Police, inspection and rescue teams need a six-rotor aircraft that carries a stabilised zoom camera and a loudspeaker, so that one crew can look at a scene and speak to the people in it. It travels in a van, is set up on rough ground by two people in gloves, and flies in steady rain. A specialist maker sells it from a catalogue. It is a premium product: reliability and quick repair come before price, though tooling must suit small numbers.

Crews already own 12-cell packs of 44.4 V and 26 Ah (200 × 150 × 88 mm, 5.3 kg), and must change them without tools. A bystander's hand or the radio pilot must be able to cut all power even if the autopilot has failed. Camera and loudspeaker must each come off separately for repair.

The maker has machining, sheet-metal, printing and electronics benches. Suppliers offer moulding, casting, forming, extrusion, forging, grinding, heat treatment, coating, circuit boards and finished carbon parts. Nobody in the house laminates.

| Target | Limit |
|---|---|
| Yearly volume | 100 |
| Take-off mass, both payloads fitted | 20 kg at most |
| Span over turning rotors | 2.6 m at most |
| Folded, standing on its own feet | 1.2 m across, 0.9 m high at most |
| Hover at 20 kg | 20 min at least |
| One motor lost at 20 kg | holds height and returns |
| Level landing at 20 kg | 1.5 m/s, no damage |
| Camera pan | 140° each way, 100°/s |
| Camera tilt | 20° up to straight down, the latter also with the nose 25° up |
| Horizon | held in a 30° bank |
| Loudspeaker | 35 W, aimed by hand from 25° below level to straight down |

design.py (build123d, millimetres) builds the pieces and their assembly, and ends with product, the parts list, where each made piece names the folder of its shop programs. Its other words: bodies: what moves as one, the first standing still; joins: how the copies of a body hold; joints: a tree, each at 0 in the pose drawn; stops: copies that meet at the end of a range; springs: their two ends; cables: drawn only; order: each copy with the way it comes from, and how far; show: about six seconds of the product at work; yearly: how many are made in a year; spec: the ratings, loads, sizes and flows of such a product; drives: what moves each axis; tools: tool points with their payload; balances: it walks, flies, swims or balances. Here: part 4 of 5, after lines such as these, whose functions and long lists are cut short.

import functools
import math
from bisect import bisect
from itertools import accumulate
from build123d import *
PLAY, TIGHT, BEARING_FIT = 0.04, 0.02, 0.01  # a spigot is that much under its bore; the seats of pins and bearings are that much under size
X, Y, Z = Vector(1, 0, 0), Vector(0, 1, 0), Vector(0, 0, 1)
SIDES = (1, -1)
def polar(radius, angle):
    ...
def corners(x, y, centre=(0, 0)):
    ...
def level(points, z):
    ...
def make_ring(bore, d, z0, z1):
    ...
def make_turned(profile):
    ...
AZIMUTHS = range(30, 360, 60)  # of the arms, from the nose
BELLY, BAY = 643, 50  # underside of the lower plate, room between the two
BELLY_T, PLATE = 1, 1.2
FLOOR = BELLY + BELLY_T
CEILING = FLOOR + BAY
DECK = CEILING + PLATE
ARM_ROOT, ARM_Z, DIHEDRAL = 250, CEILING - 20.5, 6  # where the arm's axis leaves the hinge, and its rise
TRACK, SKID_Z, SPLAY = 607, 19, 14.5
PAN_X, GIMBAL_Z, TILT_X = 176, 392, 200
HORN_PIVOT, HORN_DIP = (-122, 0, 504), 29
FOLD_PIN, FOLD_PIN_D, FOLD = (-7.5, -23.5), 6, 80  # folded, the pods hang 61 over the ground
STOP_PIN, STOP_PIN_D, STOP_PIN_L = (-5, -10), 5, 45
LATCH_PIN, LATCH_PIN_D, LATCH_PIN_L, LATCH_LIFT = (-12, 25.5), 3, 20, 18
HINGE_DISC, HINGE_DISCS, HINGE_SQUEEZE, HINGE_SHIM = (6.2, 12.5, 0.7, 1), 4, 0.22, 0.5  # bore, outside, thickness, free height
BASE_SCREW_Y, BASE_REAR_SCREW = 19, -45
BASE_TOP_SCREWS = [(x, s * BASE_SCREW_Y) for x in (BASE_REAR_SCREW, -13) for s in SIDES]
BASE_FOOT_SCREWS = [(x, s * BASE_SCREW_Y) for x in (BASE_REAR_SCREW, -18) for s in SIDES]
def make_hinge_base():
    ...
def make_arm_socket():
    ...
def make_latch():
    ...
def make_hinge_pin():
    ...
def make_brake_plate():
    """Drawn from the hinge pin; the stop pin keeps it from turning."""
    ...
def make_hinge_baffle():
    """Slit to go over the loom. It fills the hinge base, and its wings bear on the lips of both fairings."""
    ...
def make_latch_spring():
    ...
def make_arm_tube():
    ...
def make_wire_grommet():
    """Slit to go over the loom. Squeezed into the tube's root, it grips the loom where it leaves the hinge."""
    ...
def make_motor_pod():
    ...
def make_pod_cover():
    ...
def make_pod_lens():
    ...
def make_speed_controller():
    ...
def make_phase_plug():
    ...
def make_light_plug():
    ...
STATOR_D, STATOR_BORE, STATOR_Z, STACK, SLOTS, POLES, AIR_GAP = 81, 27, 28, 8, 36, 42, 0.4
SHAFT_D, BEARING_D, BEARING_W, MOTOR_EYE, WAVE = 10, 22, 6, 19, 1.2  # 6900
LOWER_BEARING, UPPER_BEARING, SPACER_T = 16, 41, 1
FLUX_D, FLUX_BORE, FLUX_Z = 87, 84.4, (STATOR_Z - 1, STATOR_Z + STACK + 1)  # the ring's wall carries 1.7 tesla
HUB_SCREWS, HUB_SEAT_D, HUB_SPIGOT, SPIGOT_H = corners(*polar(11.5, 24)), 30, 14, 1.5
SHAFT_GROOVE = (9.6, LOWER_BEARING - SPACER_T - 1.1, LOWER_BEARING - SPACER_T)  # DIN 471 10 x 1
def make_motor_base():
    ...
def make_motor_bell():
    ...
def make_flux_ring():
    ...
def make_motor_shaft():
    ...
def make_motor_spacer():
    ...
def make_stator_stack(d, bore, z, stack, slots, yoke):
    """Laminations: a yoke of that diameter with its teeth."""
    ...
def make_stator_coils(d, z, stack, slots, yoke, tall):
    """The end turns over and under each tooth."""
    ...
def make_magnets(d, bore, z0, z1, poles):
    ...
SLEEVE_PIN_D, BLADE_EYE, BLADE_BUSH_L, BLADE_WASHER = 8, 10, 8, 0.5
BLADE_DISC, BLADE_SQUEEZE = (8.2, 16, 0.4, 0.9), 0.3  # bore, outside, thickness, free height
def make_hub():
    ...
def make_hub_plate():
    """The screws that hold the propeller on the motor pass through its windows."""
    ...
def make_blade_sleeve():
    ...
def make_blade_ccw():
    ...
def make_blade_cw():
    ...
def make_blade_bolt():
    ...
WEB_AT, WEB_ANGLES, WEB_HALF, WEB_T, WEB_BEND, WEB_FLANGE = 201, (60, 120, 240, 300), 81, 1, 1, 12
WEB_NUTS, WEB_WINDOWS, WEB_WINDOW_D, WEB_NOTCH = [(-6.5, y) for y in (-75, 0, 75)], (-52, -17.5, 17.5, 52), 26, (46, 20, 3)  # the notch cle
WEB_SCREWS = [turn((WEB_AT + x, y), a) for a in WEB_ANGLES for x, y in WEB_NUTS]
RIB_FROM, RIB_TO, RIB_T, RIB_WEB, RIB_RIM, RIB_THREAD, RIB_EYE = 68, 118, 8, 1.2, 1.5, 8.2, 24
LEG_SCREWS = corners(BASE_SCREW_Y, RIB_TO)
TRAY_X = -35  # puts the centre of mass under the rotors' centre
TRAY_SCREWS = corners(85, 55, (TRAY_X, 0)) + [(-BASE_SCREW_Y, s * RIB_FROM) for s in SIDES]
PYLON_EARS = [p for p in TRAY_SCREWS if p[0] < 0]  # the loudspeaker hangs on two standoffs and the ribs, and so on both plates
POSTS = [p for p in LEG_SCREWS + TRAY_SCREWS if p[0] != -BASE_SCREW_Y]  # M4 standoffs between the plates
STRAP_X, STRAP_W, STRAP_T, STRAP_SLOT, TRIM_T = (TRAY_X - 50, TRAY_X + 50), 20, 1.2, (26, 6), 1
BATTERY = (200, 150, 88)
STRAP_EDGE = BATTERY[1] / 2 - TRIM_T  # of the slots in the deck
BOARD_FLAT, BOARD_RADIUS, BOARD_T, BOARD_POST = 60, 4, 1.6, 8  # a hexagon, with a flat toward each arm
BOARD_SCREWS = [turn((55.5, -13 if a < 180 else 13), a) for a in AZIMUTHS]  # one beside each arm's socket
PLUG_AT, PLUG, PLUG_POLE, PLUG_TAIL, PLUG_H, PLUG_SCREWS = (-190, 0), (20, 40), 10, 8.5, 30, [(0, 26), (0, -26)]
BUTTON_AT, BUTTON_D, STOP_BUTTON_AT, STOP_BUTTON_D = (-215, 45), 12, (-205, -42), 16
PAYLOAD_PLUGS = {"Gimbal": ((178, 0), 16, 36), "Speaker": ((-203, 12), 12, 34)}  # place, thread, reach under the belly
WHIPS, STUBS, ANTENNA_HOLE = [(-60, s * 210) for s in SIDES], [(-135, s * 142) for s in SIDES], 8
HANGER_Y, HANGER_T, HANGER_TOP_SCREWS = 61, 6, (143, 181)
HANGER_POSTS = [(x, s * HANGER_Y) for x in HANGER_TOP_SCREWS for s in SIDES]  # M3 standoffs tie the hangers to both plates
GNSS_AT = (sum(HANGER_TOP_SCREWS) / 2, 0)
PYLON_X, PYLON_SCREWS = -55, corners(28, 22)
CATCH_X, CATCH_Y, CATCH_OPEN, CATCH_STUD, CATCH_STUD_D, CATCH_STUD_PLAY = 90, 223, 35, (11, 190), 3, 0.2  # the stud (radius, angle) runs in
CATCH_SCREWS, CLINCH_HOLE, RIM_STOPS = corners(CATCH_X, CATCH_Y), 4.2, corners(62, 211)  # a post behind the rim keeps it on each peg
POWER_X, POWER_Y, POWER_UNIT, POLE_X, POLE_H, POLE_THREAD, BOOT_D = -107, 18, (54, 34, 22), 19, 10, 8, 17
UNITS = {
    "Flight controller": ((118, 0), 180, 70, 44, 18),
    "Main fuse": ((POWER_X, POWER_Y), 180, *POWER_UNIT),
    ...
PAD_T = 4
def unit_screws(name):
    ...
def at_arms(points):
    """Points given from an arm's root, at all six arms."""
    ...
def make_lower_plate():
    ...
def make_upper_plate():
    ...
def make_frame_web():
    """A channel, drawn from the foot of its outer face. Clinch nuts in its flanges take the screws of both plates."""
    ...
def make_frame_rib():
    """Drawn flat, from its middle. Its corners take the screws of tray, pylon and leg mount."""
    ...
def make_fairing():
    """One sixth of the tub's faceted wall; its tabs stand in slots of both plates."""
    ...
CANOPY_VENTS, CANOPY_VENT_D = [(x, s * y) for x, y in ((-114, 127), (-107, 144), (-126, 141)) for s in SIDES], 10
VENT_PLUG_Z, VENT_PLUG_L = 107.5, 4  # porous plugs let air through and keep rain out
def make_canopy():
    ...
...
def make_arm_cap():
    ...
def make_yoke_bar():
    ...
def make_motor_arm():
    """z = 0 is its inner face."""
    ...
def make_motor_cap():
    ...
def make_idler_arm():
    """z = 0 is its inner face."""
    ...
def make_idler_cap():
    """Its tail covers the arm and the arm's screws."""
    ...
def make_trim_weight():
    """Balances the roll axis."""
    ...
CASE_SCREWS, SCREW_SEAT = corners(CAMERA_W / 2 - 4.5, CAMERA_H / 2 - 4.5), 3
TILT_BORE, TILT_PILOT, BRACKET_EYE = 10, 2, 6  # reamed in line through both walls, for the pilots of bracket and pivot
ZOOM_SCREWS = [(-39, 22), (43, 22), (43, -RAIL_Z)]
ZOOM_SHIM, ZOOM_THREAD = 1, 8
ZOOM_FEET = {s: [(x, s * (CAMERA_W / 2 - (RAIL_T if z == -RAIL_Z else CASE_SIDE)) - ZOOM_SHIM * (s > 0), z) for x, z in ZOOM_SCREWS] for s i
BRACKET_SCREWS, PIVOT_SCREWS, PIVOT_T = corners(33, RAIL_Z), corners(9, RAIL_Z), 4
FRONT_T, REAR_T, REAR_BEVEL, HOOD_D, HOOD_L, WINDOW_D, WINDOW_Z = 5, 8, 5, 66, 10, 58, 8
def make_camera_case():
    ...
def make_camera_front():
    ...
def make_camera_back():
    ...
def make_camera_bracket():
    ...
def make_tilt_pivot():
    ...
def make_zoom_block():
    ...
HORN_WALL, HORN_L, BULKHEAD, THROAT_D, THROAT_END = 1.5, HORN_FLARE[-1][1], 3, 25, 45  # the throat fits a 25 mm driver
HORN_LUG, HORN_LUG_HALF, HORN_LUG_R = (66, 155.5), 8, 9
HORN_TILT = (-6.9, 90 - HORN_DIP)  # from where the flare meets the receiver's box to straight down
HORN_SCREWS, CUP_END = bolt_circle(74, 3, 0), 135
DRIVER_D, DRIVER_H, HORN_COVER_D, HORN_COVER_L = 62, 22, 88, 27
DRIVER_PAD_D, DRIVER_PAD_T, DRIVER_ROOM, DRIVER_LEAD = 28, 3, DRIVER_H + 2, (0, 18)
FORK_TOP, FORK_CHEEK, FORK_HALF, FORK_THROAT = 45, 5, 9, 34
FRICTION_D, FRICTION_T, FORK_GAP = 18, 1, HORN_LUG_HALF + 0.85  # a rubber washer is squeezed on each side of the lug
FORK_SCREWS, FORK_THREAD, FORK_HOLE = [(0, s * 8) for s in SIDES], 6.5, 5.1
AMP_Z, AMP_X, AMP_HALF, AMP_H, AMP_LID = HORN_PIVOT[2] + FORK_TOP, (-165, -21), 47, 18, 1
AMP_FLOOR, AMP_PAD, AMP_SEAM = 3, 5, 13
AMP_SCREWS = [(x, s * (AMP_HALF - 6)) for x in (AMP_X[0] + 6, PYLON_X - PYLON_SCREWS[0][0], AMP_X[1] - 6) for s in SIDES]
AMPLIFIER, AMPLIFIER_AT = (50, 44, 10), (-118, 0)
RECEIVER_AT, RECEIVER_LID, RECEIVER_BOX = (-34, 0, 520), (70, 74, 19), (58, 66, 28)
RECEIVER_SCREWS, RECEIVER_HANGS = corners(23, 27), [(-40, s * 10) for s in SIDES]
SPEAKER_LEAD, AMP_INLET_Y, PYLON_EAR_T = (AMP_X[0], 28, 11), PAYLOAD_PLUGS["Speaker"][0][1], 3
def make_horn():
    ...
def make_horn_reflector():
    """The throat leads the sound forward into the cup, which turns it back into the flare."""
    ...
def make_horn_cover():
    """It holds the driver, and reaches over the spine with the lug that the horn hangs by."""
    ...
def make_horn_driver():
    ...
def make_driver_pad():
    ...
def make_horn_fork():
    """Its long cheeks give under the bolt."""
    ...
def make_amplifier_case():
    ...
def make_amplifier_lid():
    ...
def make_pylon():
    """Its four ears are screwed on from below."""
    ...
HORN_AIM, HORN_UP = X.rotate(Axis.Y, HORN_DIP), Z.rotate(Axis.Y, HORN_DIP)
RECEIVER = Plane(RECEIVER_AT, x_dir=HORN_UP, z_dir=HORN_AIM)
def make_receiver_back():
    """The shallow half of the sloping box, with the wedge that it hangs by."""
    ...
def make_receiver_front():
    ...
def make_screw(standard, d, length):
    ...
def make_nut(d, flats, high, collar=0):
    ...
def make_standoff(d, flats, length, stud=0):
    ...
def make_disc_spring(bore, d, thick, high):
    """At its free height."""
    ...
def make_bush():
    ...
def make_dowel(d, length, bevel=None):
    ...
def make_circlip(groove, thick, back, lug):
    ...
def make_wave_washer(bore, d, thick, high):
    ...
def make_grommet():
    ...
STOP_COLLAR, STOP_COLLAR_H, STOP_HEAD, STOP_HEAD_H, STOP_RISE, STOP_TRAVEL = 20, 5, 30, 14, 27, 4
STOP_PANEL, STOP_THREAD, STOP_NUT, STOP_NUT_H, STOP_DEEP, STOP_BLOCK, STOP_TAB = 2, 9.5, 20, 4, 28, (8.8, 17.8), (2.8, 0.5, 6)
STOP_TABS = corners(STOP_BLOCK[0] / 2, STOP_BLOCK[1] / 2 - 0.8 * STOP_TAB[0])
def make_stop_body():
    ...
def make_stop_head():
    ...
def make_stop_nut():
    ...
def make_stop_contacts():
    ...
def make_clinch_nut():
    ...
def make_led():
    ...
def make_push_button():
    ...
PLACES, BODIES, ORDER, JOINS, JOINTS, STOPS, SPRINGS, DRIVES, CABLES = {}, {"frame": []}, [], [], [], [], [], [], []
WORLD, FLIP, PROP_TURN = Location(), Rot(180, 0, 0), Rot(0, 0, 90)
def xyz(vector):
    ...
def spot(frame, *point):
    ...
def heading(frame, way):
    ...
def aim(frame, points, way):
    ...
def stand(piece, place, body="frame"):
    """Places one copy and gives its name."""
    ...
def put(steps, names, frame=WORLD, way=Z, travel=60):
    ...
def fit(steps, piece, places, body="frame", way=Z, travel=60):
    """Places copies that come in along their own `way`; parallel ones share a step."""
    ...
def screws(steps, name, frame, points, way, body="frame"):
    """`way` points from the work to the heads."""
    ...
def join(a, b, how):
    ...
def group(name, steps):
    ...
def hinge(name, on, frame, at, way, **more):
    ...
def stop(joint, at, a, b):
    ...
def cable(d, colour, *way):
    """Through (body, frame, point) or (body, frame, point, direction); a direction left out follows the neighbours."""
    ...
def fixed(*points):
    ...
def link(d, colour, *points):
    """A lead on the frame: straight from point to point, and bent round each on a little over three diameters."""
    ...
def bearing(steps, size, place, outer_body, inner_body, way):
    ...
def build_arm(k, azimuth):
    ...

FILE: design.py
def build_leg(side):
    half = Rot(0, 0, 90 - 90 * side)
    leg, foot, steps = half * Pos(0, TRACK / 2, SKID_Z) * Rot(SPLAY, 0, 0), "left strut" if side > 0 else "right strut", []
    tee, skid = fit(steps, "Tee", leg, foot), fit(steps, "Skid tube", aim(leg, [(0, 0, 0)], X)[0], foot, travel=300)
    for cap, s in (("Red skid cap", side), ("Black skid cap", -side)):
        join(fit(steps, cap, aim(leg, [(s * (SKID_L / 2 + CAP_END), 0, 0)], -X * s)[0], foot, -Z), skid, "press")
    buffer = fit(steps, "Strut spring", leg * Pos(0, 0, STEM_FLOOR), foot, travel=100)
    fit(steps, "Strut puck", leg)
    liner = fit(steps, "Strut liner", leg, travel=80)
    pin = fit(steps, "Strut pin", aim(leg, [(-STRUT_PIN_L / 2, 0, STRUT_PIN_AT)], X)[0])
    skirt, tube, sleeve = fit(steps, "Tee skirt", leg, foot, travel=100), fit(steps, "Leg tube", leg, travel=80), fit(steps, "Leg sleeve", leg)
    for a, b in ((skid, tee), (skirt, tee), (liner, tube), (tube, sleeve)):
        join(a, b, "glue")
    JOINTS.append({"name": foot, "type": "slide", "on": "frame", "moves": foot, "at": spot(leg, 0, 0, (LINER_FROM + STEM_TOP) / 2), "axis": heading(leg, Z), "range": [0, STROKE]})
    stop(foot, 0, tee, pin)
    stop(foot, STROKE, tee, liner)
    SPRINGS.append({"copy": buffer, "from": [foot, spot(leg, 0, 0, STEM_FLOOR)], "to": ["frame", spot(leg, 0, 0, PUCK_FROM)]})
    put(steps, [stand("Leg mount", half * Pos(0, LEG_TOP_Y, BELLY))], leg)
    screws(steps, "Cap screw M4x35", leg, [(-side * MOUNT_BLOCK, 0, NECK_BOLT)], -X * side)
    fit(steps, "Lock nut M4", aim(leg, [(side * MOUNT_BLOCK, 0, NECK_BOLT)], X * side))
    return group(f"leg {side}", steps)


def gimbal_drive(name, on, place):
    """The roll drive takes the lift motors' bearings, shims, wave washer and circlip."""
    if name == "roll":
        own, small, washer, sleeve, sensed = "Roll", "Motor", "Wave washer", "Roll lead sleeve", "Roll encoder magnet"
        size, wide, (rear_z, front_z), wave, clip, lead, turns = 6900, BEARING_W, ROLL_BEARINGS, WAVE, 1, ROLL_LEAD_HOLE, (ROLL_YOKE / 2 + 0.5, ROLL_STATOR_Z - 1)
    else:
        own, small, washer, sleeve, sensed = "Drive", "Drive", "Drive wave washer", "Lead sleeve", "Encoder magnet"
        size, wide, (rear_z, front_z), wave, clip, lead, turns = 688, DRIVE_BEARING_W, DRIVE_BEARINGS, DRIVE_WAVE, 0.8, DRIVE_LEAD_HOLE, (DRIVE_LEAD_HOLE[0], DRIVE_STATOR_Z - 2.5)
    steps, encoder = [], place * Pos(0, 0, rear_z - DRIVE_ROOM)
    bell = fit(steps, f"{own} bell", place, name)
    magnets, shaft = fit(steps, "Drive magnets", place, name, -Z), fit(steps, f"{own} shaft", place, name, -Z if name == "roll" else Z)
    ring = fit(steps, "Stop ring", place * Pos(0, 0, BELL_MOUTH), name, -Z)
    fit(steps, f"{small} shim", place * Pos(0, 0, front_z + wide), name, -Z)
    _, front = bearing(steps, size, place * Pos(0, 0, front_z), on, name, -Z)
    fit(steps, f"{own} spacer", place, name, -Z)
    turning, steps = group(f"{name} bell", steps), []
    base = fit(steps, f"{own} base", place, on)
    pins = {a: fit(steps, "End pin", place * Pos(*polar(END_PIN_R, a), BELL_MOUTH + STOP_RING_T + 0.1 - END_PIN_L), on) for a in sorted(set(END_PINS[name]))}
    join(fit(steps, sleeve, place * Pos(*lead, rear_z), on), base, "press")
    fit(steps, washer, place * Pos(0, 0, front_z - wave), on)
    stator = [stand(f"{own} stator", place, on), stand(f"{own} windings", place, on)]
    put(steps, stator, place)
    put(steps, turning, place)
    outer, rear = bearing(steps, size, place * Pos(0, 0, rear_z), on, name, -Z)  # pressed in by both rings at once
    for a, b in ((front, shaft), (rear, shaft), (outer, base), *((pin, base) for pin in pins.values())):
        join(a, b, "press")
    fit(steps, f"{small} shim", place * Pos(0, 0, rear_z - SPACER_T), name, -Z)
    fit(steps, f"{small} circlip", place * Pos(0, 0, rear_z - SPACER_T - clip), name, -Z)
    code = fit(steps, sensed, encoder, name, -Z)
    fit(steps, "Encoder board", encoder, on, -Z)
    screws(steps, "Cap screw M2x4", encoder, level(ENCODER_SCREWS, DRIVE_ROOM - ENCODER_T), -Z, on)
    for a, b, how in ((magnets, bell, "glue"), (ring, bell, "glue"), (shaft, bell, "press"), (stator[0], base, "glue"), (code, shaft, "glue")):
        join(a, b, how)
    hinge(name, on, place, (0, 0, DRIVE_L / 2), Z, range=list(DRIVE_SPANS[name]))
    for end, a in zip(DRIVE_SPANS[name], END_PINS[name]):
        stop(name, end, ring, pins[a])
    DRIVES.append({"joint": name, "by": [stator[0], magnets], "rated": 0.15, "peak": 0.3, "speed": 120})
    for y in (-0.85, 0, 0.85):  # phases, from the driver on the encoder board
        cable(0.7, "yellow", (on, place, (lead[0], y, rear_z), Z), (on, place, (lead[0], y, DRIVE_FOOT - 1), Z), (on, place, (turns[0], y, turns[1]), Z))
    return group(f"{name} drive", steps)

def build_gimbal():
    mount, yoke = Pos(PAN_X, 0, 0), Pos(TILT_X, 0, GIMBAL_Z)
    swing, camera = mount * Pos(0, 0, GIMBAL_Z), yoke * Pos(0, CAMERA_Y, 0)
    facing = lambda frame, at, way, x=X: frame * Plane(at, x_dir=x, z_dir=way).location
    pan, roll, tilt = mount * Pos(0, 0, PAN_TOP) * FLIP, facing(swing, (ROLL_BACK, 0, 0), X, Y), facing(yoke, (0, YOKE_LEFT, 0), -Y)
    drives = [gimbal_drive(*d) for d in (("pan", "frame", pan), ("roll", "pan", roll), ("tilt", "roll", tilt))]

    bracket, steps = facing(camera, (0, CAMERA_W / 2, 0), Y), []
    plate = fit(steps, "Camera bracket", bracket, "tilt")
    join(fit(steps, "Eye sleeve", bracket * Pos(0, 0, -TILT_PILOT), "tilt", -Z), plate, "press")
    put(steps, drives[2], bracket)
    screws(steps, "Countersunk screw M3x6", bracket, level(DRIVE_OUT, 0), -Z, "tilt")
    motor_side, steps = group("tilt side", steps), []
    fit(steps, "Camera case", camera, "tilt")
    fit(steps, "Zoom block", camera, "tilt", X, 130)
    screws(steps, "Button screw M3x8", camera, [(x, -CAMERA_W / 2, z) for x, z in ZOOM_SCREWS], -Y, "tilt")
    for foot in ZOOM_FEET[1]:  # each from the nearer end of the case
        fit(steps, "Zoom shim", facing(camera, foot, Y), "tilt", X * math.copysign(1, foot[0]), 30)
    screws(steps, "Bright screw M3x10", camera, [(x, CAMERA_W / 2, z) for x, z in ZOOM_SCREWS], Y, "tilt")
    front, back, flank = facing(camera, (CASE_X[1], 0, 0), X, Y), facing(camera, (CASE_X[0], 0, 0), -X, -Y), facing(camera, (0, -CAMERA_W / 2, 0), -Y)
    hood = fit(steps, "Camera front", front, "tilt")
    join(fit(steps, "Camera window", front, "tilt"), hood, "glue")
    fit(steps, "Camera back", back, "tilt")
    screws(steps, "Bright screw M2.5x8", front, level(CASE_SCREWS, SCREW_SEAT), Z, "tilt")
    screws(steps, "Cap screw M2.5x8", back, level(CASE_SCREWS, SCREW_SEAT), Z, "tilt")
    pivot = fit(steps, "Tilt pivot", flank, "tilt")
    screws(steps, "Countersunk screw M3x8", flank, level(PIVOT_SCREWS, PIVOT_T), Z, "tilt")
    put(steps, motor_side, bracket)
    screws(steps, "Cap screw M3x8", bracket, level(BRACKET_SCREWS, BRACKET_T - 3.2), Z, "tilt")
    left, right = facing(yoke, (0, YOKE_LEFT, 0), Y), facing(yoke, (0, YOKE_RIGHT, 0), -Y)
    fit(steps, "Motor arm", left, "roll")
    screws(steps, "Cap screw M2.5x8", left, level(DRIVE_FIXED, SIDE_ARM_T - 2.6), Z, "roll")
    fit(steps, "Motor cap", left * Pos(0, 0, SIDE_ARM_T), "roll")
    screws(steps, "Bright screw M2.5x5", left, [(0, 0, SIDE_ARM_T + MOTOR_CAP_H)], Z, "roll")
    head, steps = group("camera", steps), []
    idler = fit(steps, "Idler arm", right, "roll")
    outer, inner = bearing(steps, 688, right * Pos(0, 0, 0.5), "roll", "tilt", Z)
    join(outer, idler, "press")
    join(inner, pivot, "glue")
    idler_side, steps = group("idler side", steps), []

    arm = fit(steps, "Pan arm", swing, "pan")
    put(steps, drives[0])
    screws(steps, "Cap screw M3x6", swing, level(DRIVE_OUT, PAN_FACE - CUP_WALL), -Z, "pan")
    put(steps, drives[1], way=X, travel=30)
    screws(steps, "Cap screw M2.5x8", roll, level(DRIVE_FIXED, -CUP_WALL), -Z, "pan")
    join(fit(steps, "Harness strip", swing * Plane.XZ.offset(-PAN_ARM_HALF).location, "pan", -Z, 30), arm, "press")
    for cap in fit(steps, "Arm cap", [swing * Pos(0, 0, PAN_FACE - PAN_CUP), roll * Pos(0, 0, -ROLL_CUP)], "pan", -Z, 20):
        join(cap, arm, "press")
    bar = fit(steps, "Yoke bar", yoke, "roll", X)
    join(fit(steps, "Harness sleeve", roll * Pos(0, 0, DRIVE_L + YOKE_T - HARNESS_SLEEVE), "roll"), bar, "press")
    screws(steps, "Cap screw M3x8", roll, level(DRIVE_OUT, DRIVE_L + YOKE_T - 3.2), Z, "roll")
    fit(steps, "Trim weight", yoke, "roll", X)
    screws(steps, "Cap screw M3x35", yoke, level(WEIGHT_SCREWS, WEIGHT_TOP), Z, "roll")
    put(steps, head, way=X, travel=100)
    screws(steps, "Cap screw M3x8", left, level(LEFT_SCREWS, SIDE_ARM_T - 3), Z, "roll")
    put(steps, idler_side, right)
    screws(steps, "Cap screw M3x8", right, level(RIGHT_SCREWS, IDLER_T - IDLER_SUNK), Z, "roll")
    fit(steps, "Idler cap", right * Pos(0, 0, IDLER_T), "roll")
    screws(steps, "Bright screw M2.5x6", right, level(IDLER_SCREWS, IDLER_T + IDLER_TAIL), Z, "roll")
    fit(steps, "Pan collar", mount * Pos(0, 0, PAN_TOP))
    hanging, steps = group("gimbal", steps), []

    dampers, board_z = [], BOX_Z + CONTROLLER_POST
    floating = fit(steps, "Upper damper plate", mount * Pos(0, 0, BOX_Z - DAMPER_PLATE))
    fit(steps, "Board post", aim(mount, level(CONTROLLER_SCREWS, BOX_Z), Z))
    screws(steps, "Button screw M3x5", mount, level(CONTROLLER_SCREWS, BOX_Z - DAMPER_PLATE), -Z)
    for piece, points in (("Clear damper", CLEAR_DAMPERS), ("Black damper", BLACK_DAMPERS)):
        dampers += fit(steps, piece, aim(mount, level(points, DAMPER_Z), Z), way=-Z)
    cradle = fit(steps, "Lower damper plate", mount * Pos(0, 0, DAMPER_Z - LOWER_DAMPER_PLATE), way=-Z)
    for damper in dampers:
        join(damper, floating, "press")
        join(damper, cradle, "press")
    put(steps, hanging, way=-Z)
    screws(steps, "Cap screw M2.5x30", mount, level(DRIVE_FIXED, BOX_Z), Z)
    fit(steps, "Gimbal controller", mount * Pos(0, 0, board_z))
    screws(steps, "Button screw M3x5", mount, level(CONTROLLER_SCREWS, board_z + BOARD_T), Z)
    fit(steps, "Control box", mount * Pos(0, 0, BOX_Z), travel=120)
    fit(steps, "Grommet", mount * Pos(*BOX_INLET, BOX_Z + BOX_H - BOX_GROOVE))
    screws(steps, "Bright screw M2.5x5", mount, level(BOX_PLUGS, BOX_Z + BOX_H - BOX_GROOVE), Z)
    screws(steps, "Button screw M3x6", mount, level(BOX_SCREWS, BOX_Z - DAMPER_PLATE), -Z)

    def down_the_arm(side):
        """side: its place across the groove."""
        edges = (Plane.XZ.offset(-HARNESS_FLOOR - 1.4) * harness_line()).order_edges()
        groove = [(edge @ t, edge % t) for edge, t in ((edges[0], 0.1), *((e, 0) for e in edges[1:-1]), (edges[-1], 0.8))]
        return [("frame", mount, (-side, 0, board_z), -Z), ("frame", pan, (-side, 0, 0), Z), ("pan", swing, (-side, 0, PAN_FACE - 1), -Z), ("pan", swing, (-9, 2, PAN_FACE - 9 + side), -X),
                *(("pan", swing, tuple(at + along.rotate(Axis.Y, 90) * side), along) for at, along in groove)]

    def round_the_yoke(side):
        x = ROLL_FACE + YOKE_T + 1.5
        return [("pan", roll, (-1.3 * side, 0, ROLL_SHAFT_END - 0.5), Z), ("roll", roll, (0, side, DRIVE_L + 1.5), Z), ("roll", yoke, (x, 8, side), Y), ("roll", yoke, (x, 27, side), Y),
                ("roll", yoke, (-71, 37.5, side)), ("roll", yoke, (-62, 46, side)), ("roll", yoke, (-52, 47.5, side)), ("roll", left, (-36, -side, 1.8), X), ("roll", left, (-18, -side, 1.8), X)]

    # Through the hollow shafts: two leads to each encoder board, each with a bus core, and one cable for the camera's power and video
    behind = roll * Pos(0, 0, ROLL_BEARINGS[0] - DRIVE_ROOM)
    for side, pin, colour in ((0.45, -0.7, "red"), (1.7, 0.7, "black")):
        inlet, outlet = ((x + pin, y, ENCODER_SOCKET_Z) for x, y in ENCODER_SOCKETS)
        cable(1.2, colour, ("frame", mount, (4 + side, -6, board_z), -Z), ("frame", pan, inlet, Z))
        cable(1.2, colour, *down_the_arm(side), ("pan", behind, (inlet[0], inlet[1] + 4, ENCODER_SOCKET_Z - 4), -Y), ("pan", behind, inlet, Z))
        cable(1.2, colour, ("pan", behind, outlet, -Z), ("pan", behind, (outlet[0] / 2 - side / 2, outlet[1] / 2, -3.8 + 1.2 * pin), Vector(-outlet[0], -outlet[1], 0)), *round_the_yoke(side),
              ("roll", tilt, (-11, 3 + 1.4 * side, -1.3)), ("roll", tilt, (inlet[0] - 5, inlet[1] + pin, -1.2), X), ("roll", tilt, inlet, Z))
    cable(2, "black", *down_the_arm(-1.2), ("pan", behind, (1.5, 5, -5.3), Vector(-0.1, -1, 0)), *round_the_yoke(-1.2), ("roll", left, (-7, 0, 1.8), X), ("roll", tilt, (0, 0, 5), Z),
          ("tilt", camera, (0, CAMERA_W / 2, 0), -Y), ("tilt", camera, (0, 25, 0), -Y))
    return group("gimbal on its mount", steps)


def build_loudspeaker():
    horn = Plane(Vector(HORN_PIVOT) - HORN_UP * HORN_LUG[0] + HORN_AIM * HORN_LUG[1], x_dir=HORN_UP, z_dir=-HORN_AIM).location
    pivot, box, lid_z, steps = Pos(HORN_PIVOT), RECEIVER.location, AMP_Z + AMP_H, []
    back = fit(steps, "Receiver back", box)
    join(fit(steps, "Audio receiver", box * Pos(0, 0, 2)), back, "glue")
    face = fit(steps, "Receiver front", box * Pos(0, 0, RECEIVER_LID[2]))
    screws(steps, "Tapping screw 2.9x9.5", box, level(RECEIVER_SCREWS, RECEIVER_LID[2] + 2), Z)
    receiver, steps = group("receiver", steps), []
    fit(steps, "Amplifier lid", Pos(0, 0, lid_z))
    fit(steps, "Pylon", Pos(PYLON_X, 0, lid_z + AMP_LID))
    screws(steps, "Tapping screw 2.9x9.5", Pos(PYLON_X, 0, 0), level(PYLON_SCREWS, lid_z), -Z)
    fit(steps, "Amplifier", Pos(*AMPLIFIER_AT, lid_z) * FLIP)
    screws(steps, "Button screw M3x6", Pos(*AMPLIFIER_AT, 0), [(s * (AMPLIFIER[0] / 2 - 7), 0, lid_z + AMP_LID) for s in SIDES], Z)
    lid, steps = group("amplifier lid", steps), []
    bell = fit(steps, "Horn", horn, "horn")
    fit(steps, "Horn reflector", horn, "horn", -Z, 170)
    driver = fit(steps, "Horn driver", horn * Pos(0, 0, HORN_L), "horn")
    join(fit(steps, "Driver pad", horn * Pos(0, 0, HORN_L + DRIVER_H), "horn"), driver, "glue")
    lug = fit(steps, "Horn cover", horn, "horn", travel=80)
    screws(steps, "Tapping screw 2.9x16", horn, level(HORN_SCREWS, HORN_L + 4), Z, "horn")
    speaker, steps = group("horn", steps), []
    fit(steps, "Amplifier case", Pos(0, 0, AMP_Z))
    put(steps, receiver, way=-Z)
    screws(steps, "Tapping screw 2.9x9.5", WORLD, level(RECEIVER_HANGS, AMP_Z + AMP_FLOOR), Z)
    fork = fit(steps, "Horn fork", pivot, way=-Z)
    screws(steps, "Button screw M4x10", pivot, level(FORK_SCREWS, FORK_TOP + AMP_PAD), Z)
    put(steps, speaker, way=-Z, travel=80)
    washers = []
    for s in SIDES:
        washers.append(stand("Friction washer", aim(pivot, [(0, s * HORN_LUG_HALF, 0)], Y * s)[0]))
        steps.append({"put": washers[-1:], "path": [[20, 0, 0], [0, s * 120, 0]]})
    outside = FORK_GAP + FORK_CHEEK
    screws(steps, "Cap screw M5x35", pivot, [(0, -outside, 0)], -Y)
    fit(steps, "Lock nut M5", aim(pivot, [(0, outside, 0)], Y))
    put(steps, lid)
    screws(steps, "Tapping screw 2.9x9.5", WORLD, level(AMP_SCREWS, lid_z + AMP_LID), Z)
    hinge("horn", "frame", pivot, (0, 0, 0), Y, range=list(HORN_TILT), holds_by=[washers[0], lug])
    stop("horn", HORN_TILT[0], bell, face)
    stop("horn", HORN_TILT[1], lug, fork)
    plug, lead_x = AMPLIFIER_AT[0] + AMPLIFIER[0] / 2 + 3, RECEIVER_HANGS[0][0]
    x, y, z = SPEAKER_LEAD
    cable(3, "black", *fixed(((AMPLIFIER_AT[0] - 3, AMPLIFIER[1] / 2, lid_z - 5), Y), ((AMPLIFIER_AT[0] - 14, y + 5, lid_z - 5), -X), ((x + 22, y + 5, AMP_Z + z), -X), ((x, y, AMP_Z + z), -X), (-198, 24, 540), (-214, 20, 500)),
          ("horn", horn, (*DRIVER_LEAD, HORN_L + HORN_COVER_L + 3), -Z), ("horn", horn, (*DRIVER_LEAD, HORN_L + DRIVER_H), -Z))
    to_receiver = lambda s: [*fixed(((lead_x, -1.3 * s, AMP_Z + 2), -Z), ((lead_x, -1.3 * s, 513), -Z)), ("frame", box, (-18, 1.3 * s, 3.2), Vector(-2, 0, 1)),
                             ("frame", box, (-25, 8.5 * s, 7), Y * s), ("frame", box, (-18, 15.5 * s, 9), X), ("frame", box, (-8, 15.5 * s, 9), X)]
    cable(2, "grey", *fixed(((plug, 8, lid_z - 5), X), (-55, 3, lid_z - 5)), *to_receiver(-1))  # 24 V down, sound up
    (x, y), _, reach = PAYLOAD_PLUGS["Speaker"]
    link(3, "black", (x - 1.5, y, BELLY - reach), (x - 1.5, y, lid_z - 5), (2 * AMPLIFIER_AT[0] - plug, y, lid_z - 5))
    z = lid_z - 2.2  # the network lead goes round the amplifier
    cable(2, "blue", *fixed(((x + 1.5, y, BELLY - reach), -Z), ((x + 1.5, y, z + 12), -Z), ((x + 13.5, y, z), X), ((-162, y, z), X), ((-154, y - 8, z), -Y), ((-154, -20, z), -Y), ((-146, -28, z), X),
                            ((-76, -28, z - 2), X), (-50, -8, z - 4)), *to_receiver(1))
    return group("loudspeaker", steps)


def unit_place(name):
    at, way, *_ = UNITS[name]
    return Pos(*at, FLOOR + PAD_T * (name == "Flight controller")) * Rot(0, 0, way)


def unit_end(name, end=1, y=0, out=9, rise=None):
    """The way from a unit's socket: straight out, then up to the height `rise`."""
    _, _, length, _, height = UNITS[name]
    socket, corner = (spot(unit_place(name), end * (length / 2 + 3 + run), y, height / 2) for run in (0, out))
    return [socket, corner, *[(*corner[:2], rise)] * bool(rise)]


def upright(at, z, rise):
    """The way from a socket that looks up."""
    return [(*at, z), (*at, rise)]


def bay_wiring():
    """Leads cross over the looms, at four heights."""
    low, middle, high, top = 680, 684, 688, 691.5
    eye = FLOOR + BAY / 2  # the height of the holes in webs and ribs
    for (_, y), colour in zip(LUGS, ("red", "black")):
        z, outlet = FLOOR + POLE_H + LUG_D / 2, BATTERY_Z + 60
        link(9, colour, (TRAY_X - BATTERY[0] / 2 - 4, y, outlet), (PLUG_AT[0], y, outlet), (PLUG_AT[0], y, DECK + PLUG_H))
        link(9, colour, (PLUG_AT[0], y, DECK - PLUG_TAIL), (PLUG_AT[0], y, z), (POWER_X - POLE_X - LUG_L, y, z))

    def between(d, colour, start, end, *via):
        link(d, colour, *start, *via, *end[::-1])

    for name, angle in OUTLETS.items():
        between(3.5, "red", upright(polar(OUTLET_R, angle), BOARD_TOP, low), unit_end(name, out=13, rise=low))
    controller, (gimbal, _, reach), (speaker, _, _) = "Flight controller", *PAYLOAD_PLUGS.values()
    pin = lambda at, dx, dy, rise: upright((at[0] + dx, at[1] + dy), BELLY + SOCKET_BACK, rise)
    for (x, y), socket in zip(corners(*STOP_TABS[0], STOP_BUTTON_AT), (-9.5, -12.5)):
        z = BELLY + STOP_DEEP + STOP_TAB[2] / 2
        between(1.6, "yellow", [(x, y, z), (x + 14, y, z)], unit_end("Main switch", -1, socket))
    between(2, "yellow", unit_end("Data radio", 1, 12, rise=eye), unit_end("Main switch", 1, -6, 7, eye))
    between(2, "yellow", unit_end("Stop receiver", out=10), unit_end("Main switch", -1, -5))
    between(2, "red", unit_end("Converter 5 V", -1, -7, rise=high), unit_end("Data radio", 1, -6, rise=high), (-20, -42, high))  # past the flight controller
    between(3, "white", upright(polar(SIGNAL_PLUG_R, SIGNAL_PLUG_AT), BOARD_TOP, low), unit_end(controller, 1, 14, 10, low))
    between(2.5, "grey", unit_end("Data radio", 1, 3, rise=middle), unit_end(controller, 1, 5, rise=middle))
    between(2, "white", upright(BUTTON_AT, BELLY + 23, high), unit_end(controller, 1, -12, rise=high))
    between(2.5, "red", unit_end("Converter 5 V", -1), unit_end(controller, -1, 14, 12), (168, -40, 654))
    between(2.5, "grey", upright(GNSS_AT, DECK + MAST_H, 748), unit_end(controller, -1, -13, rise=718))
    between(2.5, "red", unit_end("Converter 12 V", -1, -6, rise=top), unit_end("Video radio", 1, -14, rise=top))
    between(2.5, "red", unit_end("Converter 12 V", -1, 6, rise=middle), pin(gimbal, 2, 2.5, middle), (162, 90, middle), (162, 30, middle))
    between(2.5, "blue", unit_end("Video radio", -1, -16, rise=middle), pin(gimbal, 2, -2.5, middle), (162, -90, middle), (162, -30, middle))
    between(2, "green", unit_end(controller, -1, 0, 7, 672), pin(gimbal, -1.5, 0, 672))
    between(2.5, "red", unit_end("Converter 24 V", -1, rise=middle), pin(speaker, 0, 2, middle))
    between(2.5, "blue", unit_end("Video radio", 1, 14, rise=eye), pin(speaker, 0, -2, high), (-40, -87, eye), (-100, -87, high), (-150, -87, high), (-212, -20, high))
    antenna = lambda at, rise: upright(at, BELLY + 10, rise)
    between(2, "black", unit_end("Data radio", -1, -8, rise=668), antenna(WHIPS[1], 668))
    between(2, "black", unit_end("Data radio", -1, 8, rise=low), antenna(WHIPS[0], eye), (-67, 125, low), (-63, 175, eye))
    between(2, "black", unit_end("Video radio", -1, 16, rise=middle), antenna(STUBS[1], middle))
    between(2, "black", unit_end("Video radio", 1, 0, 5), antenna(STUBS[0], low), (40, -69, 646), (-114, 115, 646), (-114, 115, low))
    inlet, z = (PAN_X + BOX_INLET[0], BOX_INLET[1]), BELLY - reach - 16
    between(5, "black", upright(gimbal, BELLY - reach, z), upright(inlet, BOX_Z + CONTROLLER_POST + 6, z))


def build_deck():
    steps, socket = [], Pos(*PLUG_AT, DECK)
    upper = fit(steps, "Upper plate", Pos(0, 0, CEILING))
    fit(steps, "Battery socket", socket)
    screws(steps, "Button screw M3x10", socket, level(PLUG_SCREWS, 3), Z)
    fit(steps, "Lock nut M3", aim(socket, level(PLUG_SCREWS, -PLATE), -Z))
    for x, s in ((x, s) for x in STRAP_X for s in SIDES):
        join(trim := stand("Edge trim", Pos(x, s * STRAP_EDGE, CEILING) * Rot(0, 0, 90 - 90 * s)), upper, "glue")
        steps.append({"put": [trim], "path": [[0, 4 * s, 0], [0, 0, 20]]})
    seal = fit(steps, "Rim seal", Pos(0, 0, DECK))
    join(seal, upper, "glue")
    fit(steps, "Board post", aim(WORLD, level(RIM_STOPS, DECK), Z))
    screws(steps, "Button screw M3x5", WORLD, level(RIM_STOPS, CEILING), -Z)
    for nut in fit(steps, "Clinch nut M3", aim(WORLD, level(CATCH_SCREWS, CEILING), -Z)):
        join(nut, upper, "press")
    return group("deck", steps), upper, seal


def fit_catches(steps, upper):
    """Each goes on open, and is turned shut. Its screw then stays in."""
    for k, (x, y) in enumerate(CATCH_SCREWS, 1):
        name, place, axis = f"catch {k}", Pos(x, y, DECK) * Rot(0, 0, 180 * (y < 0)), -Z if x * y > 0 else Z
        catch = fit(steps, "Rim catch" if x * y > 0 else "Mirrored rim catch", place, name)
        steps[-1]["turn"] = {"at": [x, y, DECK], "axis": xyz(axis), "angle": CATCH_OPEN}
        washer = fit(steps, "Catch washer", place * Pos(0, 0, CATCH_HEAD - CATCH_WAVE[3]))
        fit(steps, "Catch screw", place * Pos(0, 0, CATCH_HEAD), travel=20)
        hinge(name, "frame", place, (0, 0, 0), axis, range=[0, CATCH_OPEN], holds_by=[washer, catch])
        for end in (0, CATCH_OPEN):
            stop(name, end, catch, upper)


def build_power_board():
    steps = []
    board = fit(steps, "Power board", Pos(0, 0, FLOOR + BOARD_POST))
    sockets = fit(steps, "Loom socket", [Rot(0, 0, a) * Pos(ARM_PINS_R, 0, BOARD_TOP) for a in AZIMUTHS])
    for socket in sockets:
        join(socket, board, "solder")
    for terminal in fit(steps, "Board terminal", [Pos(*at, BOARD_TOP) * Rot(0, 0, a) for at, a in zip(LUGS, TERMINAL_TURNS)]):
        join(terminal, board, "solder")
    return group("power board", steps), sockets


def connect_supply(steps, terminals, lead):
    """Screws down and covers what lies on those terminals; lead: 0 if it leaves them toward -x, 180 toward +x."""
    washers = fit(steps, "Conical washer M5", [Pos(at) * Pos(0, 0, LUG_T) for at in terminals])
    fit(steps, "Button screw M5x10", [Pos(at) * Pos(0, 0, LUG_T + CONE_WASHER[2]) for at in terminals])
    for boot, washer in zip(fit(steps, "Terminal boot", [Pos(at) * Rot(0, 0, lead) for at in terminals]), washers):
        join(boot, washer, "press")


def build_web(angle):
    steps, place = [], Rot(0, 0, angle) * Pos(WEB_AT, 0, FLOOR)
    web = fit(steps, "Frame web", place)
    for nut in fit(steps, "Clinch nut M3", aim(place, level(WEB_NUTS, WEB_T), Z) + aim(place, level(WEB_NUTS, BAY - WEB_T), -Z), travel=10):
        join(nut, web, "press")
    return group(f"web {angle}", steps)

def build_aircraft():
    arms, propellers = zip(*(build_arm(k + 1, azimuth) for k, azimuth in enumerate(AZIMUTHS)))
    legs, gimbal, loudspeaker = [build_leg(s) for s in SIDES], build_gimbal(), build_loudspeaker()
    (deck, upper, seal), (board, sockets), webs, steps = build_deck(), build_power_board(), [build_web(a) for a in WEB_ANGLES], []
    fit(steps, "Mast", Pos(*GNSS_AT, DECK))
    fit(steps, "Satellite receiver", Pos(*GNSS_AT, DECK + MAST_H))
    screws(steps, "Button screw M3x8", Pos(*GNSS_AT, DECK), level(GNSS_SCREWS, MAST_H - MAST_T), -Z)
    mast, steps = group("mast", steps), []
    canopy = fit(steps, "Canopy", Pos(0, 0, DECK))
    for plug in fit(steps, "Vent plug", [Pos(*at, DECK + VENT_PLUG_Z) for at in CANOPY_VENTS], travel=15):
        join(plug, canopy, "glue")
    join(canopy, seal, "rests")
    hood, steps = group("canopy", steps), []

    lower = fit(steps, "Lower plate", Pos(0, 0, BELLY))
    for arm in arms:
        put(steps, arm)
    shared = [(x, y) for x, y in at_arms(BASE_FOOT_SCREWS) if abs(x) < MOUNT_HALF and abs(y) < ARM_ROOT + BASE_REAR_SCREW + 1]
    screws(steps, "Button screw M4x8", WORLD, level([p for p in at_arms(BASE_FOOT_SCREWS) if p not in shared], BELLY), -Z)
    fit(steps, "Frame rib", [Plane((-BASE_SCREW_Y - RIB_T / 2, s * (RIB_FROM + RIB_TO) / 2, FLOOR + BAY / 2), x_dir=Y, z_dir=X).location for s in SIDES], way=Y)
    fit(steps, "Frame standoff", aim(WORLD, level(POSTS, FLOOR), Z))
    fit(steps, "Board post", aim(WORLD, level(BOARD_SCREWS, FLOOR), Z))
    screws(steps, "Button screw M4x8", WORLD, level([p for p in TRAY_SCREWS if p not in PYLON_EARS], BELLY), -Z)
    screws(steps, "Button screw M3x5", WORLD, level(BOARD_SCREWS, BELLY), -Z)
    for name in list(UNITS)[1:]:
        fit(steps, name, unit_place(name))
        screws(steps, "Button screw M3x6", WORLD, level(unit_screws(name), BELLY), -Z)
    for leg in legs:
        put(steps, leg, way=-Z)
    screws(steps, "Button screw M4x10", WORLD, level(shared + LEG_SCREWS, BELLY - MOUNT_FLANGE), -Z)
    fit(steps, "Arming button", Pos(*BUTTON_AT, BELLY) * FLIP)
    fit(steps, "Button nut", Pos(*BUTTON_AT, FLOOR))
    button = Pos(*STOP_BUTTON_AT, BELLY) * FLIP
    put(steps, [stand("Stop button body", button), stand("Stop button head", button, "stop button")], button)
    fit(steps, "Stop button nut", button * Pos(0, 0, STOP_PANEL - BELLY_T), way=-Z)
    fit(steps, "Stop button contacts", button, way=-Z)
    JOINTS.append({"name": "stop button", "type": "slide", "on": "frame", "moves": "stop button", "at": spot(button, 0, 0, STOP_RISE), "axis": xyz(Z), "range": [0, STOP_TRAVEL]})
    for name, (at, d, _) in PAYLOAD_PLUGS.items():
        fit(steps, f"{name} socket", Pos(*at, BELLY), way=-Z)
        fit(steps, "Button nut" if d == BUTTON_D else "Panel nut M16", Pos(*at, FLOOR))
    for name, points in (("Whip antenna", WHIPS), ("Stub antenna", STUBS)):
        fit(steps, name, aim(WORLD, level(points, BELLY), Z), way=-Z)
        fit(steps, "Antenna nut", aim(WORLD, level(points, FLOOR), Z))
    for web in webs:
        put(steps, web)
    screws(steps, "Button screw M3x5", WORLD, level(WEB_SCREWS, BELLY), -Z)
    put(steps, loudspeaker, way=-Z, travel=30)
    screws(steps, "Button screw M4x10", WORLD, level(PYLON_EARS, BELLY - PYLON_EAR_T), -Z)
    fit(steps, "Hanger", [Pos(PAN_X, s * HANGER_Y + HANGER_T / 2, DAMPER_Z) * Rot(90, 0, 0) for s in SIDES], way=-Y)
    fit(steps, "Hanger post", aim(WORLD, level(HANGER_POSTS, CEILING), -Z), way=-Z)
    put(steps, board)
    screws(steps, "Button screw M3x5", WORLD, level(BOARD_SCREWS, BOARD_TOP), Z)
    poles = [(POWER_X + POLE_X, y, FLOOR + POLE_H) for _, y in LUGS]
    for name, at in zip(("Plus link", "Minus link"), poles):
        fit(steps, name, Pos(at))
    connect_supply(steps, poles, 180)
    connect_supply(steps, level(LUGS, BOARD_TOP + TERMINAL_H), 0)
    for plug, socket in zip(fit(steps, "Loom plug", PLACES["Loom socket"][:], way=X, travel=10), sockets):
        join(plug, socket, "press")
    pilot = unit_place("Flight controller")
    pad = fit(steps, "Damping pad", pilot * Pos(0, 0, -PAD_T))
    join(pad, lower, "glue")
    join(fit(steps, "Flight controller", pilot), pad, "glue")
    fit(steps, "Fairing", [Rot(0, 0, a + 30) * Pos(0, 0, FLOOR) for a in AZIMUTHS])
    poles = [(POWER_X - POLE_X, y, FLOOR + POLE_H) for _, y in LUGS]
    put(steps, [*deck, *(stand("Cable lug", Pos(at)) for at in poles)])  # the lugs come with it, on the battery socket's leads
    screws(steps, "Bright screw M4x8", WORLD, level(at_arms(BASE_TOP_SCREWS), DECK), Z)
    screws(steps, "Button screw M4x8", WORLD, level(LEG_SCREWS, DECK), Z)
    screws(steps, "Button screw M3x5", WORLD, level(WEB_SCREWS, DECK), Z)
    connect_supply(steps, poles, 0)
    put(steps, mast)
    screws(steps, "Button screw M3x10", WORLD, level(HANGER_POSTS, DECK + MAST_T), Z)
    tray = fit(steps, "Battery tray", Pos(TRAY_X, 0, DECK))
    screws(steps, "Button screw M4x8", WORLD, level(TRAY_SCREWS, DECK + TRAY_T), Z)
    lips = [Pos(TRAY_X, 0, DECK + TRAY_LIP - LIP_PAD[1] / 2) * Rot(0, 0, 90 * n) * Plane((TRAY_INSIDE[n % 2] / 2, 0, 0), x_dir=Y, z_dir=-X).location for n in range(4)]
    for foam in [fit(steps, "Battery mat", Pos(TRAY_X, 0, DECK + TRAY_T)), *fit(steps, "Lip pad", lips, travel=20)]:
        join(foam, tray, "glue")
    put(steps, gimbal, way=-Z)
    screws(steps, "Button screw M3x6", Pos(PAN_X, 0, 0), [(x, s * HANGER_Y, DAMPER_Z - LOWER_DAMPER_PLATE) for x in HANGER_FOOT_SCREWS for s in SIDES], -Z)
    for name, (at, *_) in PAYLOAD_PLUGS.items():
        fit(steps, f"{name} plug", Pos(*at, BELLY), way=-Z, travel=12)
    steps += [step for prop in propellers for step in prop]
    battery = fit(steps, "Battery", Pos(TRAY_X, 0, BATTERY_Z))
    straps = [stand("Battery strap", Pos(x, 0, BATTERY_Z)) for x in STRAP_X]
    steps.append({"put": straps, "in_place": "threaded"})
    for strap in straps:
        join(strap, battery, "tie")  # drawn tight by its buckle
    fit(steps, "Battery plug", Pos(*PLUG_AT, DECK))  # with the stop button pressed, so that nothing is live
    put(steps, hood, travel=170)
    fit_catches(steps, upper)
    ORDER.extend(steps)
    bay_wiring()


build_aircraft()


def copies(piece, shape):
    return [place * shape for place in PLACES[piece]]


if __name__ == "__main__":
    assembly = Compound(children=[
        *copies("Lower plate", make_lower_plate()),  # Lower plate
        *copies("Upper plate", make_upper_plate()),  # Upper plate
        *copies("Frame web", make_frame_web()),  # Frame web
        *copies("Frame rib", make_frame_rib()),  # Frame rib
        *copies("Fairing", make_fairing()),  # Fairing
        *copies("Canopy", make_canopy()),  # Canopy
        *copies("Rim catch", make_rim_catch()),  # Rim catch
        *copies("Mirrored rim catch", make_mirrored_rim_catch()),  # Mirrored rim catch
        *copies("Rim seal", make_rim_seal()),  # Rim seal
        *copies("Hinge base", make_hinge_base()),  # Hinge base
        *copies("Arm socket", make_arm_socket()),  # Arm socket
        *copies("Latch", make_latch()),  # Latch
        *copies("Hinge pin", make_hinge_pin()),  # Hinge pin
        *copies("Brake plate", make_brake_plate()),  # Brake plate
        *copies("Hinge baffle", make_hinge_baffle()),  # Hinge baffle
        *copies("Latch spring", make_latch_spring()),  # Latch spring
        *copies("Arm tube", make_arm_tube()),  # Arm tube
        *copies("Wire grommet", make_wire_grommet()),  # Wire grommet
        *copies("Motor pod", make_motor_pod()),  # Motor pod
        *copies("Pod cover", make_pod_cover()),  # Pod cover
        *copies("Pod lens", make_pod_lens()),  # Pod lens
        *copies("Motor base", make_motor_base()),  # Motor base
        *copies("Motor bell", make_motor_bell()),  # Motor bell
        *copies("Flux ring", make_flux_ring()),  # Flux ring
        *copies("Motor shaft", make_motor_shaft()),  # Motor shaft
        *copies("Motor spacer", make_motor_spacer()),  # Motor spacer
        *copies("Hub", make_hub()),  # Hub
        *copies("Hub plate", make_hub_plate()),  # Hub plate
        *copies("Blade sleeve", make_blade_sleeve()),  # Blade sleeve
        *copies("Blade CCW", make_blade_ccw()),  # Blade CCW
        *copies("Blade CW", make_blade_cw()),  # Blade CW
        *copies("Leg mount", make_leg_mount()),  # Leg mount
        *copies("Leg sleeve", make_leg_sleeve()),  # Leg sleeve
        *copies("Leg tube", make_leg_tube()),  # Leg tube
        *copies("Skid tube", make_skid_tube()),  # Skid tube
        *copies("Tee", make_tee()),  # Tee
        *copies("Tee skirt", make_tee_skirt()),  # Tee skirt
        *copies("Strut liner", make_strut_liner()),  # Strut liner
        *copies("Strut puck", make_strut_puck()),  # Strut puck
        *copies("Strut pin", make_strut_pin()),  # Strut pin
        *copies("Strut spring", make_ring(BUFFER_BORE, BUFFER_D, 0, BUFFER_L)),  # Strut spring
        *copies("Red skid cap", make_skid_cap()),  # Red skid cap
        *copies("Black skid cap", make_skid_cap()),  # Black skid cap
        *copies("Battery tray", make_battery_tray()),  # Battery tray
        *copies("Battery mat", make_battery_mat()),  # Battery mat
        *copies("Lip pad", make_lip_pad()),  # Lip pad
        *copies("Damping pad", make_damping_pad()),  # Damping pad
        *copies("Power board", make_power_board()),  # Power board
        *copies("Mast", make_mast()),  # Mast
        *copies("Hanger", make_hanger()),  # Hanger
        *copies("Lower damper plate", make_lower_damper_plate()),  # Lower damper plate
        *copies("Upper damper plate", make_upper_damper_plate()),  # Upper damper plate
        *copies("Control box", make_control_box()),  # Control box
        *copies("Pan collar", make_pan_collar()),  # Pan collar
        *copies("Drive base", make_drive_base()),  # Drive base
        *copies("Drive bell", make_drive_bell()),  # Drive bell
        *copies("Drive shaft", make_drive_shaft()),  # Drive shaft
        *copies("Drive spacer", make_drive_spacer()),  # Drive spacer
        *copies("Stop ring", make_stop_ring()),  # Stop ring
        *copies("Roll base", make_roll_base()),  # Roll base
        *copies("Roll bell", make_roll_bell()),  # Roll bell
        *copies("Roll shaft", make_roll_shaft()),  # Roll shaft
        *copies("Roll spacer", make_roll_spacer()),  # Roll spacer
        *copies("Pan arm", make_pan_arm()),  # Pan arm
        *copies("Arm cap", make_arm_cap()),  # Arm cap
        *copies("Harness strip", make_harness_strip()),  # Harness strip
        *copies("Yoke bar", make_yoke_bar()),  # Yoke bar
        *copies("Motor arm", make_motor_arm()),  # Motor arm
        *copies("Motor cap", make_motor_cap()),  # Motor cap
        *copies("Idler arm", make_idler_arm()),  # Idler arm
        *copies("Idler cap", make_idler_cap()),  # Idler cap
        *copies("Trim weight", make_trim_weight()),  # Trim weight
        *copies("Camera case", make_camera_case()),  # Camera case
        *copies("Camera front", make_camera_front()),  # Camera front
        *copies("Camera back", make_camera_back()),  # Camera back
        *copies("Camera bracket", make_camera_bracket()),  # Camera bracket
        *copies("Tilt pivot", make_tilt_pivot()),  # Tilt pivot
        *copies("Horn", make_horn()),  # Horn
        *copies("Horn reflector", make_horn_reflector()),  # Horn reflector
        *copies("Horn cover", make_horn_cover()),  # Horn cover
        *copies("Driver pad", make_driver_pad()),  # Driver pad
        *copies("Horn fork", make_horn_fork()),  # Horn fork
        *copies("Amplifier case", make_amplifier_case()),  # Amplifier case
        *copies("Amplifier lid", make_amplifier_lid()),  # Amplifier lid
        *copies("Pylon", make_pylon()),  # Pylon
        *copies("Receiver back", make_receiver_back()),  # Receiver back
        *copies("Receiver front", make_receiver_front()),  # Receiver front
        *copies("Motor stator", make_stator_stack(STATOR_D, STATOR_BORE, STATOR_Z, STACK, SLOTS, 58)),  # Motor stator
        *copies("Motor windings", make_stator_coils(STATOR_D, STATOR_Z, STACK, SLOTS, 58, 4.5)),  # Motor windings
        *copies("Motor magnets", make_magnets(FLUX_BORE - 0.06, STATOR_D + 2 * AIR_GAP, STATOR_Z - 0.5, STATOR_Z + STACK + 0.5, POLES)),  # Motor magnets
        *copies("Bearing 6900 outer", make_ring(13.8, BEARING_D, 0, BEARING_W)),  # Bearing 6900 outer
        *copies("Bearing 6900 inner", make_ring(SHAFT_D, 13.8, 0, BEARING_W)),  # Bearing 6900 inner
        *copies("Wave washer", make_wave_washer(17.8, 21.6, 0.3, WAVE)),  # Wave washer
        *copies("Motor shim", make_ring(SHAFT_D + 0.05, 13.5, 0, SPACER_T)),  # Motor shim
        *copies("Motor circlip", make_circlip(SHAFT_GROOVE[0], 1, 1.8, 3.3)),  # Motor circlip
        *copies("Speed controller", make_speed_controller()),  # Speed controller
        *copies("Navigation LED", make_led()),  # Navigation LED
        *copies("Phase plug", make_phase_plug()),  # Phase plug
        *copies("Light plug", make_light_plug()),  # Light plug
        *copies("Blade washer", make_ring(*BLADE_DISC[:2], 0, BLADE_WASHER)),  # Blade washer
        *copies("Blade disc spring", make_disc_spring(*BLADE_DISC)),  # Blade disc spring
        *copies("Blade bush", make_ring(SLEEVE_PIN_D, BLADE_EYE, -BLADE_BUSH_L / 2, BLADE_BUSH_L / 2)),  # Blade bush
        *copies("Blade bolt", make_blade_bolt()),  # Blade bolt
        *copies("Hinge bush", make_bush()),  # Hinge bush
        *copies("Hinge shim", make_ring(FOLD_PIN_D, 2 * FOLD_PIN_D, 0, HINGE_SHIM)),  # Hinge shim
        *copies("Hinge disc spring", make_disc_spring(*HINGE_DISC)),  # Hinge disc spring
        *copies("Latch pin", make_dowel(LATCH_PIN_D, LATCH_PIN_L)),  # Latch pin
        *copies("Stop pin", make_dowel(STOP_PIN_D, STOP_PIN_L)),  # Stop pin
        *copies("Frame standoff", make_standoff(4, 7, BAY)),  # Frame standoff
        *copies("Board post", make_standoff(3, 5.5, BOARD_POST)),  # Board post
        *copies("Hanger post", make_standoff(3, 5.5, BAY, 6)),  # Hanger post
        *copies("Satellite receiver", make_gnss_receiver()),  # Satellite receiver
        *copies("Flight controller", make_unit(*UNITS["Flight controller"][2:], finned=False, screwed=False)),  # Flight controller
        *copies("Main fuse", make_power_unit(finned=False)),  # Main fuse
        *copies("Main switch", make_power_unit(finned=True)),  # Main switch
        *copies("Converter 5 V", make_unit(*UNITS["Converter 5 V"][2:])),  # Converter 5 V
        *copies("Converter 12 V", make_unit(*UNITS["Converter 12 V"][2:])),  # Converter 12 V
        *copies("Converter 24 V", make_unit(*UNITS["Converter 24 V"][2:])),  # Converter 24 V
        *copies("Data radio", make_unit(*UNITS["Data radio"][2:])),  # Data radio
        *copies("Video radio", make_unit(*UNITS["Video radio"][2:])),  # Video radio
        *copies("Stop receiver", make_unit(*UNITS["Stop receiver"][2:], finned=False)),  # Stop receiver
        *copies("Whip antenna", make_antenna(WHIP_SECTION)),  # Whip antenna
        *copies("Stub antenna", make_antenna(STUB_SECTION)),  # Stub antenna
        *copies("Antenna nut", make_nut(8, 13, 4)),  # Antenna nut
        *copies("Arming button", make_push_button()),  # Arming button
        *copies("Button nut", make_nut(BUTTON_D, 14, 2)),  # Button nut
        *copies("Stop button body", make_stop_body()),  # Stop button body
        *copies("Stop button head", make_stop_head()),  # Stop button head
        *copies("Stop button nut", make_stop_nut()),  # Stop button nut
        *copies("Stop button contacts", make_stop_contacts()),  # Stop button contacts
        *copies("Clinch nut M3", make_clinch_nut()),  # Clinch nut M3
        *copies("Panel nut M16", make_nut(16, 18, 2)),  # Panel nut M16
        *copies("Gimbal socket", make_payload_socket(PAYLOAD_PLUGS["Gimbal"][1])),  # Gimbal socket
        *copies("Speaker socket", make_payload_socket(PAYLOAD_PLUGS["Speaker"][1])),  # Speaker socket
        *copies("Gimbal plug", make_payload_plug(*PAYLOAD_PLUGS["Gimbal"][1:])),  # Gimbal plug
        *copies("Speaker plug", make_payload_plug(*PAYLOAD_PLUGS["Speaker"][1:])),  # Speaker plug
        *copies("Loom socket", make_loom_socket()),  # Loom socket
        *copies("Loom plug", make_loom_plug()),  # Loom plug
        *copies("Cable lug", make_cable_lug()),  # Cable lug
        *copies("Board terminal", make_board_terminal()),  # Board terminal
        *copies("Plus link", make_power_link(LUGS[0][0])),  # Plus link
        *copies("Minus link", make_power_link(LUGS[1][0])),  # Minus link
        *copies("Conical washer M5", make_ring(*CONE_WASHER[:2], 0, CONE_WASHER[2])),  # Conical washer M5
        *copies("Terminal boot", make_terminal_boot()),  # Terminal boot
        *copies("Grommet", make_grommet()),  # Grommet
        *copies("Vent plug", make_dowel(CANOPY_VENT_D - PLAY, VENT_PLUG_L, 0.3)),  # Vent plug
        *copies("Edge trim", make_edge_trim()),  # Edge trim
        *copies("Battery", make_battery()),  # Battery
        *copies("Battery strap", make_battery_strap()),  # Battery strap
        *copies("Battery socket", make_battery_socket()),  # Battery socket
        *copies("Battery plug", make_battery_plug()),  # Battery plug
        *copies("Catch washer", make_wave_washer(*CATCH_WAVE)),  # Catch washer
        *copies("Catch screw", make_catch_screw()),  # Catch screw
        *copies("Lock nut M3", make_nut(3, 5.5, 2.4, 1.6)),  # Lock nut M3
        *copies("Lock nut M4", make_nut(4, 7, 3.2, 1.8)),  # Lock nut M4
        *copies("Lock nut M5", make_nut(5, 8, 4.7, 1.5)),  # Lock nut M5
        *copies("Lock nut M6", make_nut(6, 10, 5.2, 1.8)),  # Lock nut M6
        *copies("Drive stator", make_stator_stack(DRIVE_STATOR_D, DRIVE_STATOR_BORE, DRIVE_STATOR_Z, DRIVE_STACK, 12, 27)),  # Drive stator
        *copies("Drive windings", make_stator_coils(DRIVE_STATOR_D, DRIVE_STATOR_Z, DRIVE_STACK, 12, 27, 2.5)),  # Drive windings
        *copies("Roll stator", make_stator_stack(DRIVE_STATOR_D, ROLL_STATOR_BORE, ROLL_STATOR_Z, ROLL_STACK, 12, ROLL_YOKE)),  # Roll stator
        *copies("Roll windings", make_stator_coils(DRIVE_STATOR_D, ROLL_STATOR_Z, ROLL_STACK, 12, ROLL_YOKE, ROLL_TURNS)),  # Roll windings
        *copies("Drive magnets", make_magnets(DRIVE_RING_D, DRIVE_STATOR_D + 2 * AIR_GAP, *DRIVE_RING_Z, 14)),  # Drive magnets
        *copies("Bearing 688 outer", make_ring(10.6, DRIVE_BEARING_D, 0, DRIVE_BEARING_W)),  # Bearing 688 outer
        *copies("Bearing 688 inner", make_ring(DRIVE_SHAFT_D, 10.6, 0, DRIVE_BEARING_W)),  # Bearing 688 inner
        *copies("Drive wave washer", make_wave_washer(12.8, 15.6, 0.2, DRIVE_WAVE)),  # Drive wave washer
        *copies("End pin", make_dowel(END_PIN_D, END_PIN_L)),  # End pin
        *copies("Harness sleeve", make_ring(8.5, DRIVE_SPIGOT + 0.5, 0, HARNESS_SLEEVE)),  # Harness sleeve
        *copies("Lead sleeve", make_ring(3, DRIVE_LEAD_D + 0.2, 0, DRIVE_FOOT - DRIVE_ROOM)),  # Lead sleeve
        *copies("Roll lead sleeve", make_ring(2.5, ROLL_LEAD_D + 0.2, 0, DRIVE_FOOT - ROLL_BEARINGS[0])),  # Roll lead sleeve
        *copies("Eye sleeve", make_ring(5, BRACKET_EYE + 0.3, 0, TILT_PILOT + BRACKET_FLOOR - SPIGOT_H)),  # Eye sleeve
        *copies("Drive shim", make_ring(DRIVE_SHAFT_D + 0.05, 10.4, 0, SPACER_T)),  # Drive shim
        *copies("Drive circlip", make_circlip(DRIVE_SHAFT_GROOVE[0], 0.8, 1.5, 3.2)),  # Drive circlip
        *copies("Encoder magnet", make_ring(DRIVE_SHAFT_D + 0.05, 15, 1.5, 3.5)),  # Encoder magnet
        *copies("Roll encoder magnet", make_ring(SHAFT_D + 0.05, 15, 1.5, 3.5)),  # Roll encoder magnet
        *copies("Encoder board", make_encoder_board()),  # Encoder board
        *copies("Gimbal controller", make_gimbal_controller()),  # Gimbal controller
        *copies("Clear damper", make_damper()),  # Clear damper
        *copies("Black damper", make_damper()),  # Black damper
        *copies("Zoom block", make_zoom_block()),  # Zoom block
        *copies("Zoom shim", make_ring(3.1, 6, 0, ZOOM_SHIM)),  # Zoom shim
        *copies("Camera window", make_turned([(0, WINDOW_Z), (WINDOW_D / 2, WINDOW_Z), (WINDOW_D / 2, WINDOW_Z + 2), (0, WINDOW_Z + 2)])),  # Camera window
        *copies("Horn driver", make_horn_driver()),  # Horn driver
        *copies("Amplifier", make_unit(*AMPLIFIER, finned=False)),  # Amplifier
        *copies("Audio receiver", make_unit(10, 40, 14, finned=False, screwed=False)),  # Audio receiver
        *copies("Friction washer", make_ring(5.3, FRICTION_D, 0, FRICTION_T)),  # Friction washer
        *copies("Bright screw M2.5x5", make_screw("ISO7380", 2.5, 5)),  # Bright screw M2.5x5

        *copies("Bright screw M2.5x6", make_screw("ISO7380", 2.5, 6)),  # Bright screw M2.5x6
        *copies("Bright screw M2.5x8", make_screw("ISO4762", 2.5, 8)),  # Bright screw M2.5x8
        *copies("Bright screw M3x10", make_screw("ISO7380", 3, 10)),  # Bright screw M3x10
        *copies("Bright screw M4x8", make_screw("ISO7380", 4, 8)),  # Bright screw M4x8
        *copies("Button screw M2.5x6", make_screw("ISO7380", 2.5, 6)),  # Button screw M2.5x6
        *copies("Button screw M3x10", make_screw("ISO7380", 3, 10)),  # Button screw M3x10
        *copies("Button screw M3x5", make_screw("ISO7380", 3, 5)),  # Button screw M3x5
        *copies("Button screw M3x6", make_screw("ISO7380", 3, 6)),  # Button screw M3x6
        *copies("Button screw M3x8", make_screw("ISO7380", 3, 8)),  # Button screw M3x8
        *copies("Button screw M4x10", make_screw("ISO7380", 4, 10)),  # Button screw M4x10
        *copies("Button screw M4x8", make_screw("ISO7380", 4, 8)),  # Button screw M4x8
        *copies("Button screw M5x10", make_screw("ISO7380", 5, 10)),  # Button screw M5x10
        *copies("Cap screw M2.5x30", make_screw("ISO4762", 2.5, 30)),  # Cap screw M2.5x30
        *copies("Cap screw M2.5x8", make_screw("ISO4762", 2.5, 8)),  # Cap screw M2.5x8
        *copies("Cap screw M2x4", make_screw("ISO4762", 2, 4)),  # Cap screw M2x4
        *copies("Cap screw M3x12", make_screw("ISO4762", 3, 12)),  # Cap screw M3x12
        *copies("Cap screw M3x35", make_screw("ISO4762", 3, 35)),  # Cap screw M3x35
        *copies("Cap screw M3x6", make_screw("ISO4762", 3, 6)),  # Cap screw M3x6
        *copies("Cap screw M3x8", make_screw("ISO4762", 3, 8)),  # Cap screw M3x8
        *copies("Cap screw M4x35", make_screw("ISO4762", 4, 35)),  # Cap screw M4x35
        *copies("Cap screw M4x8", make_screw("ISO4762", 4, 8)),  # Cap screw M4x8
        *copies("Cap screw M5x35", make_screw("ISO4762", 5, 35)),  # Cap screw M5x35
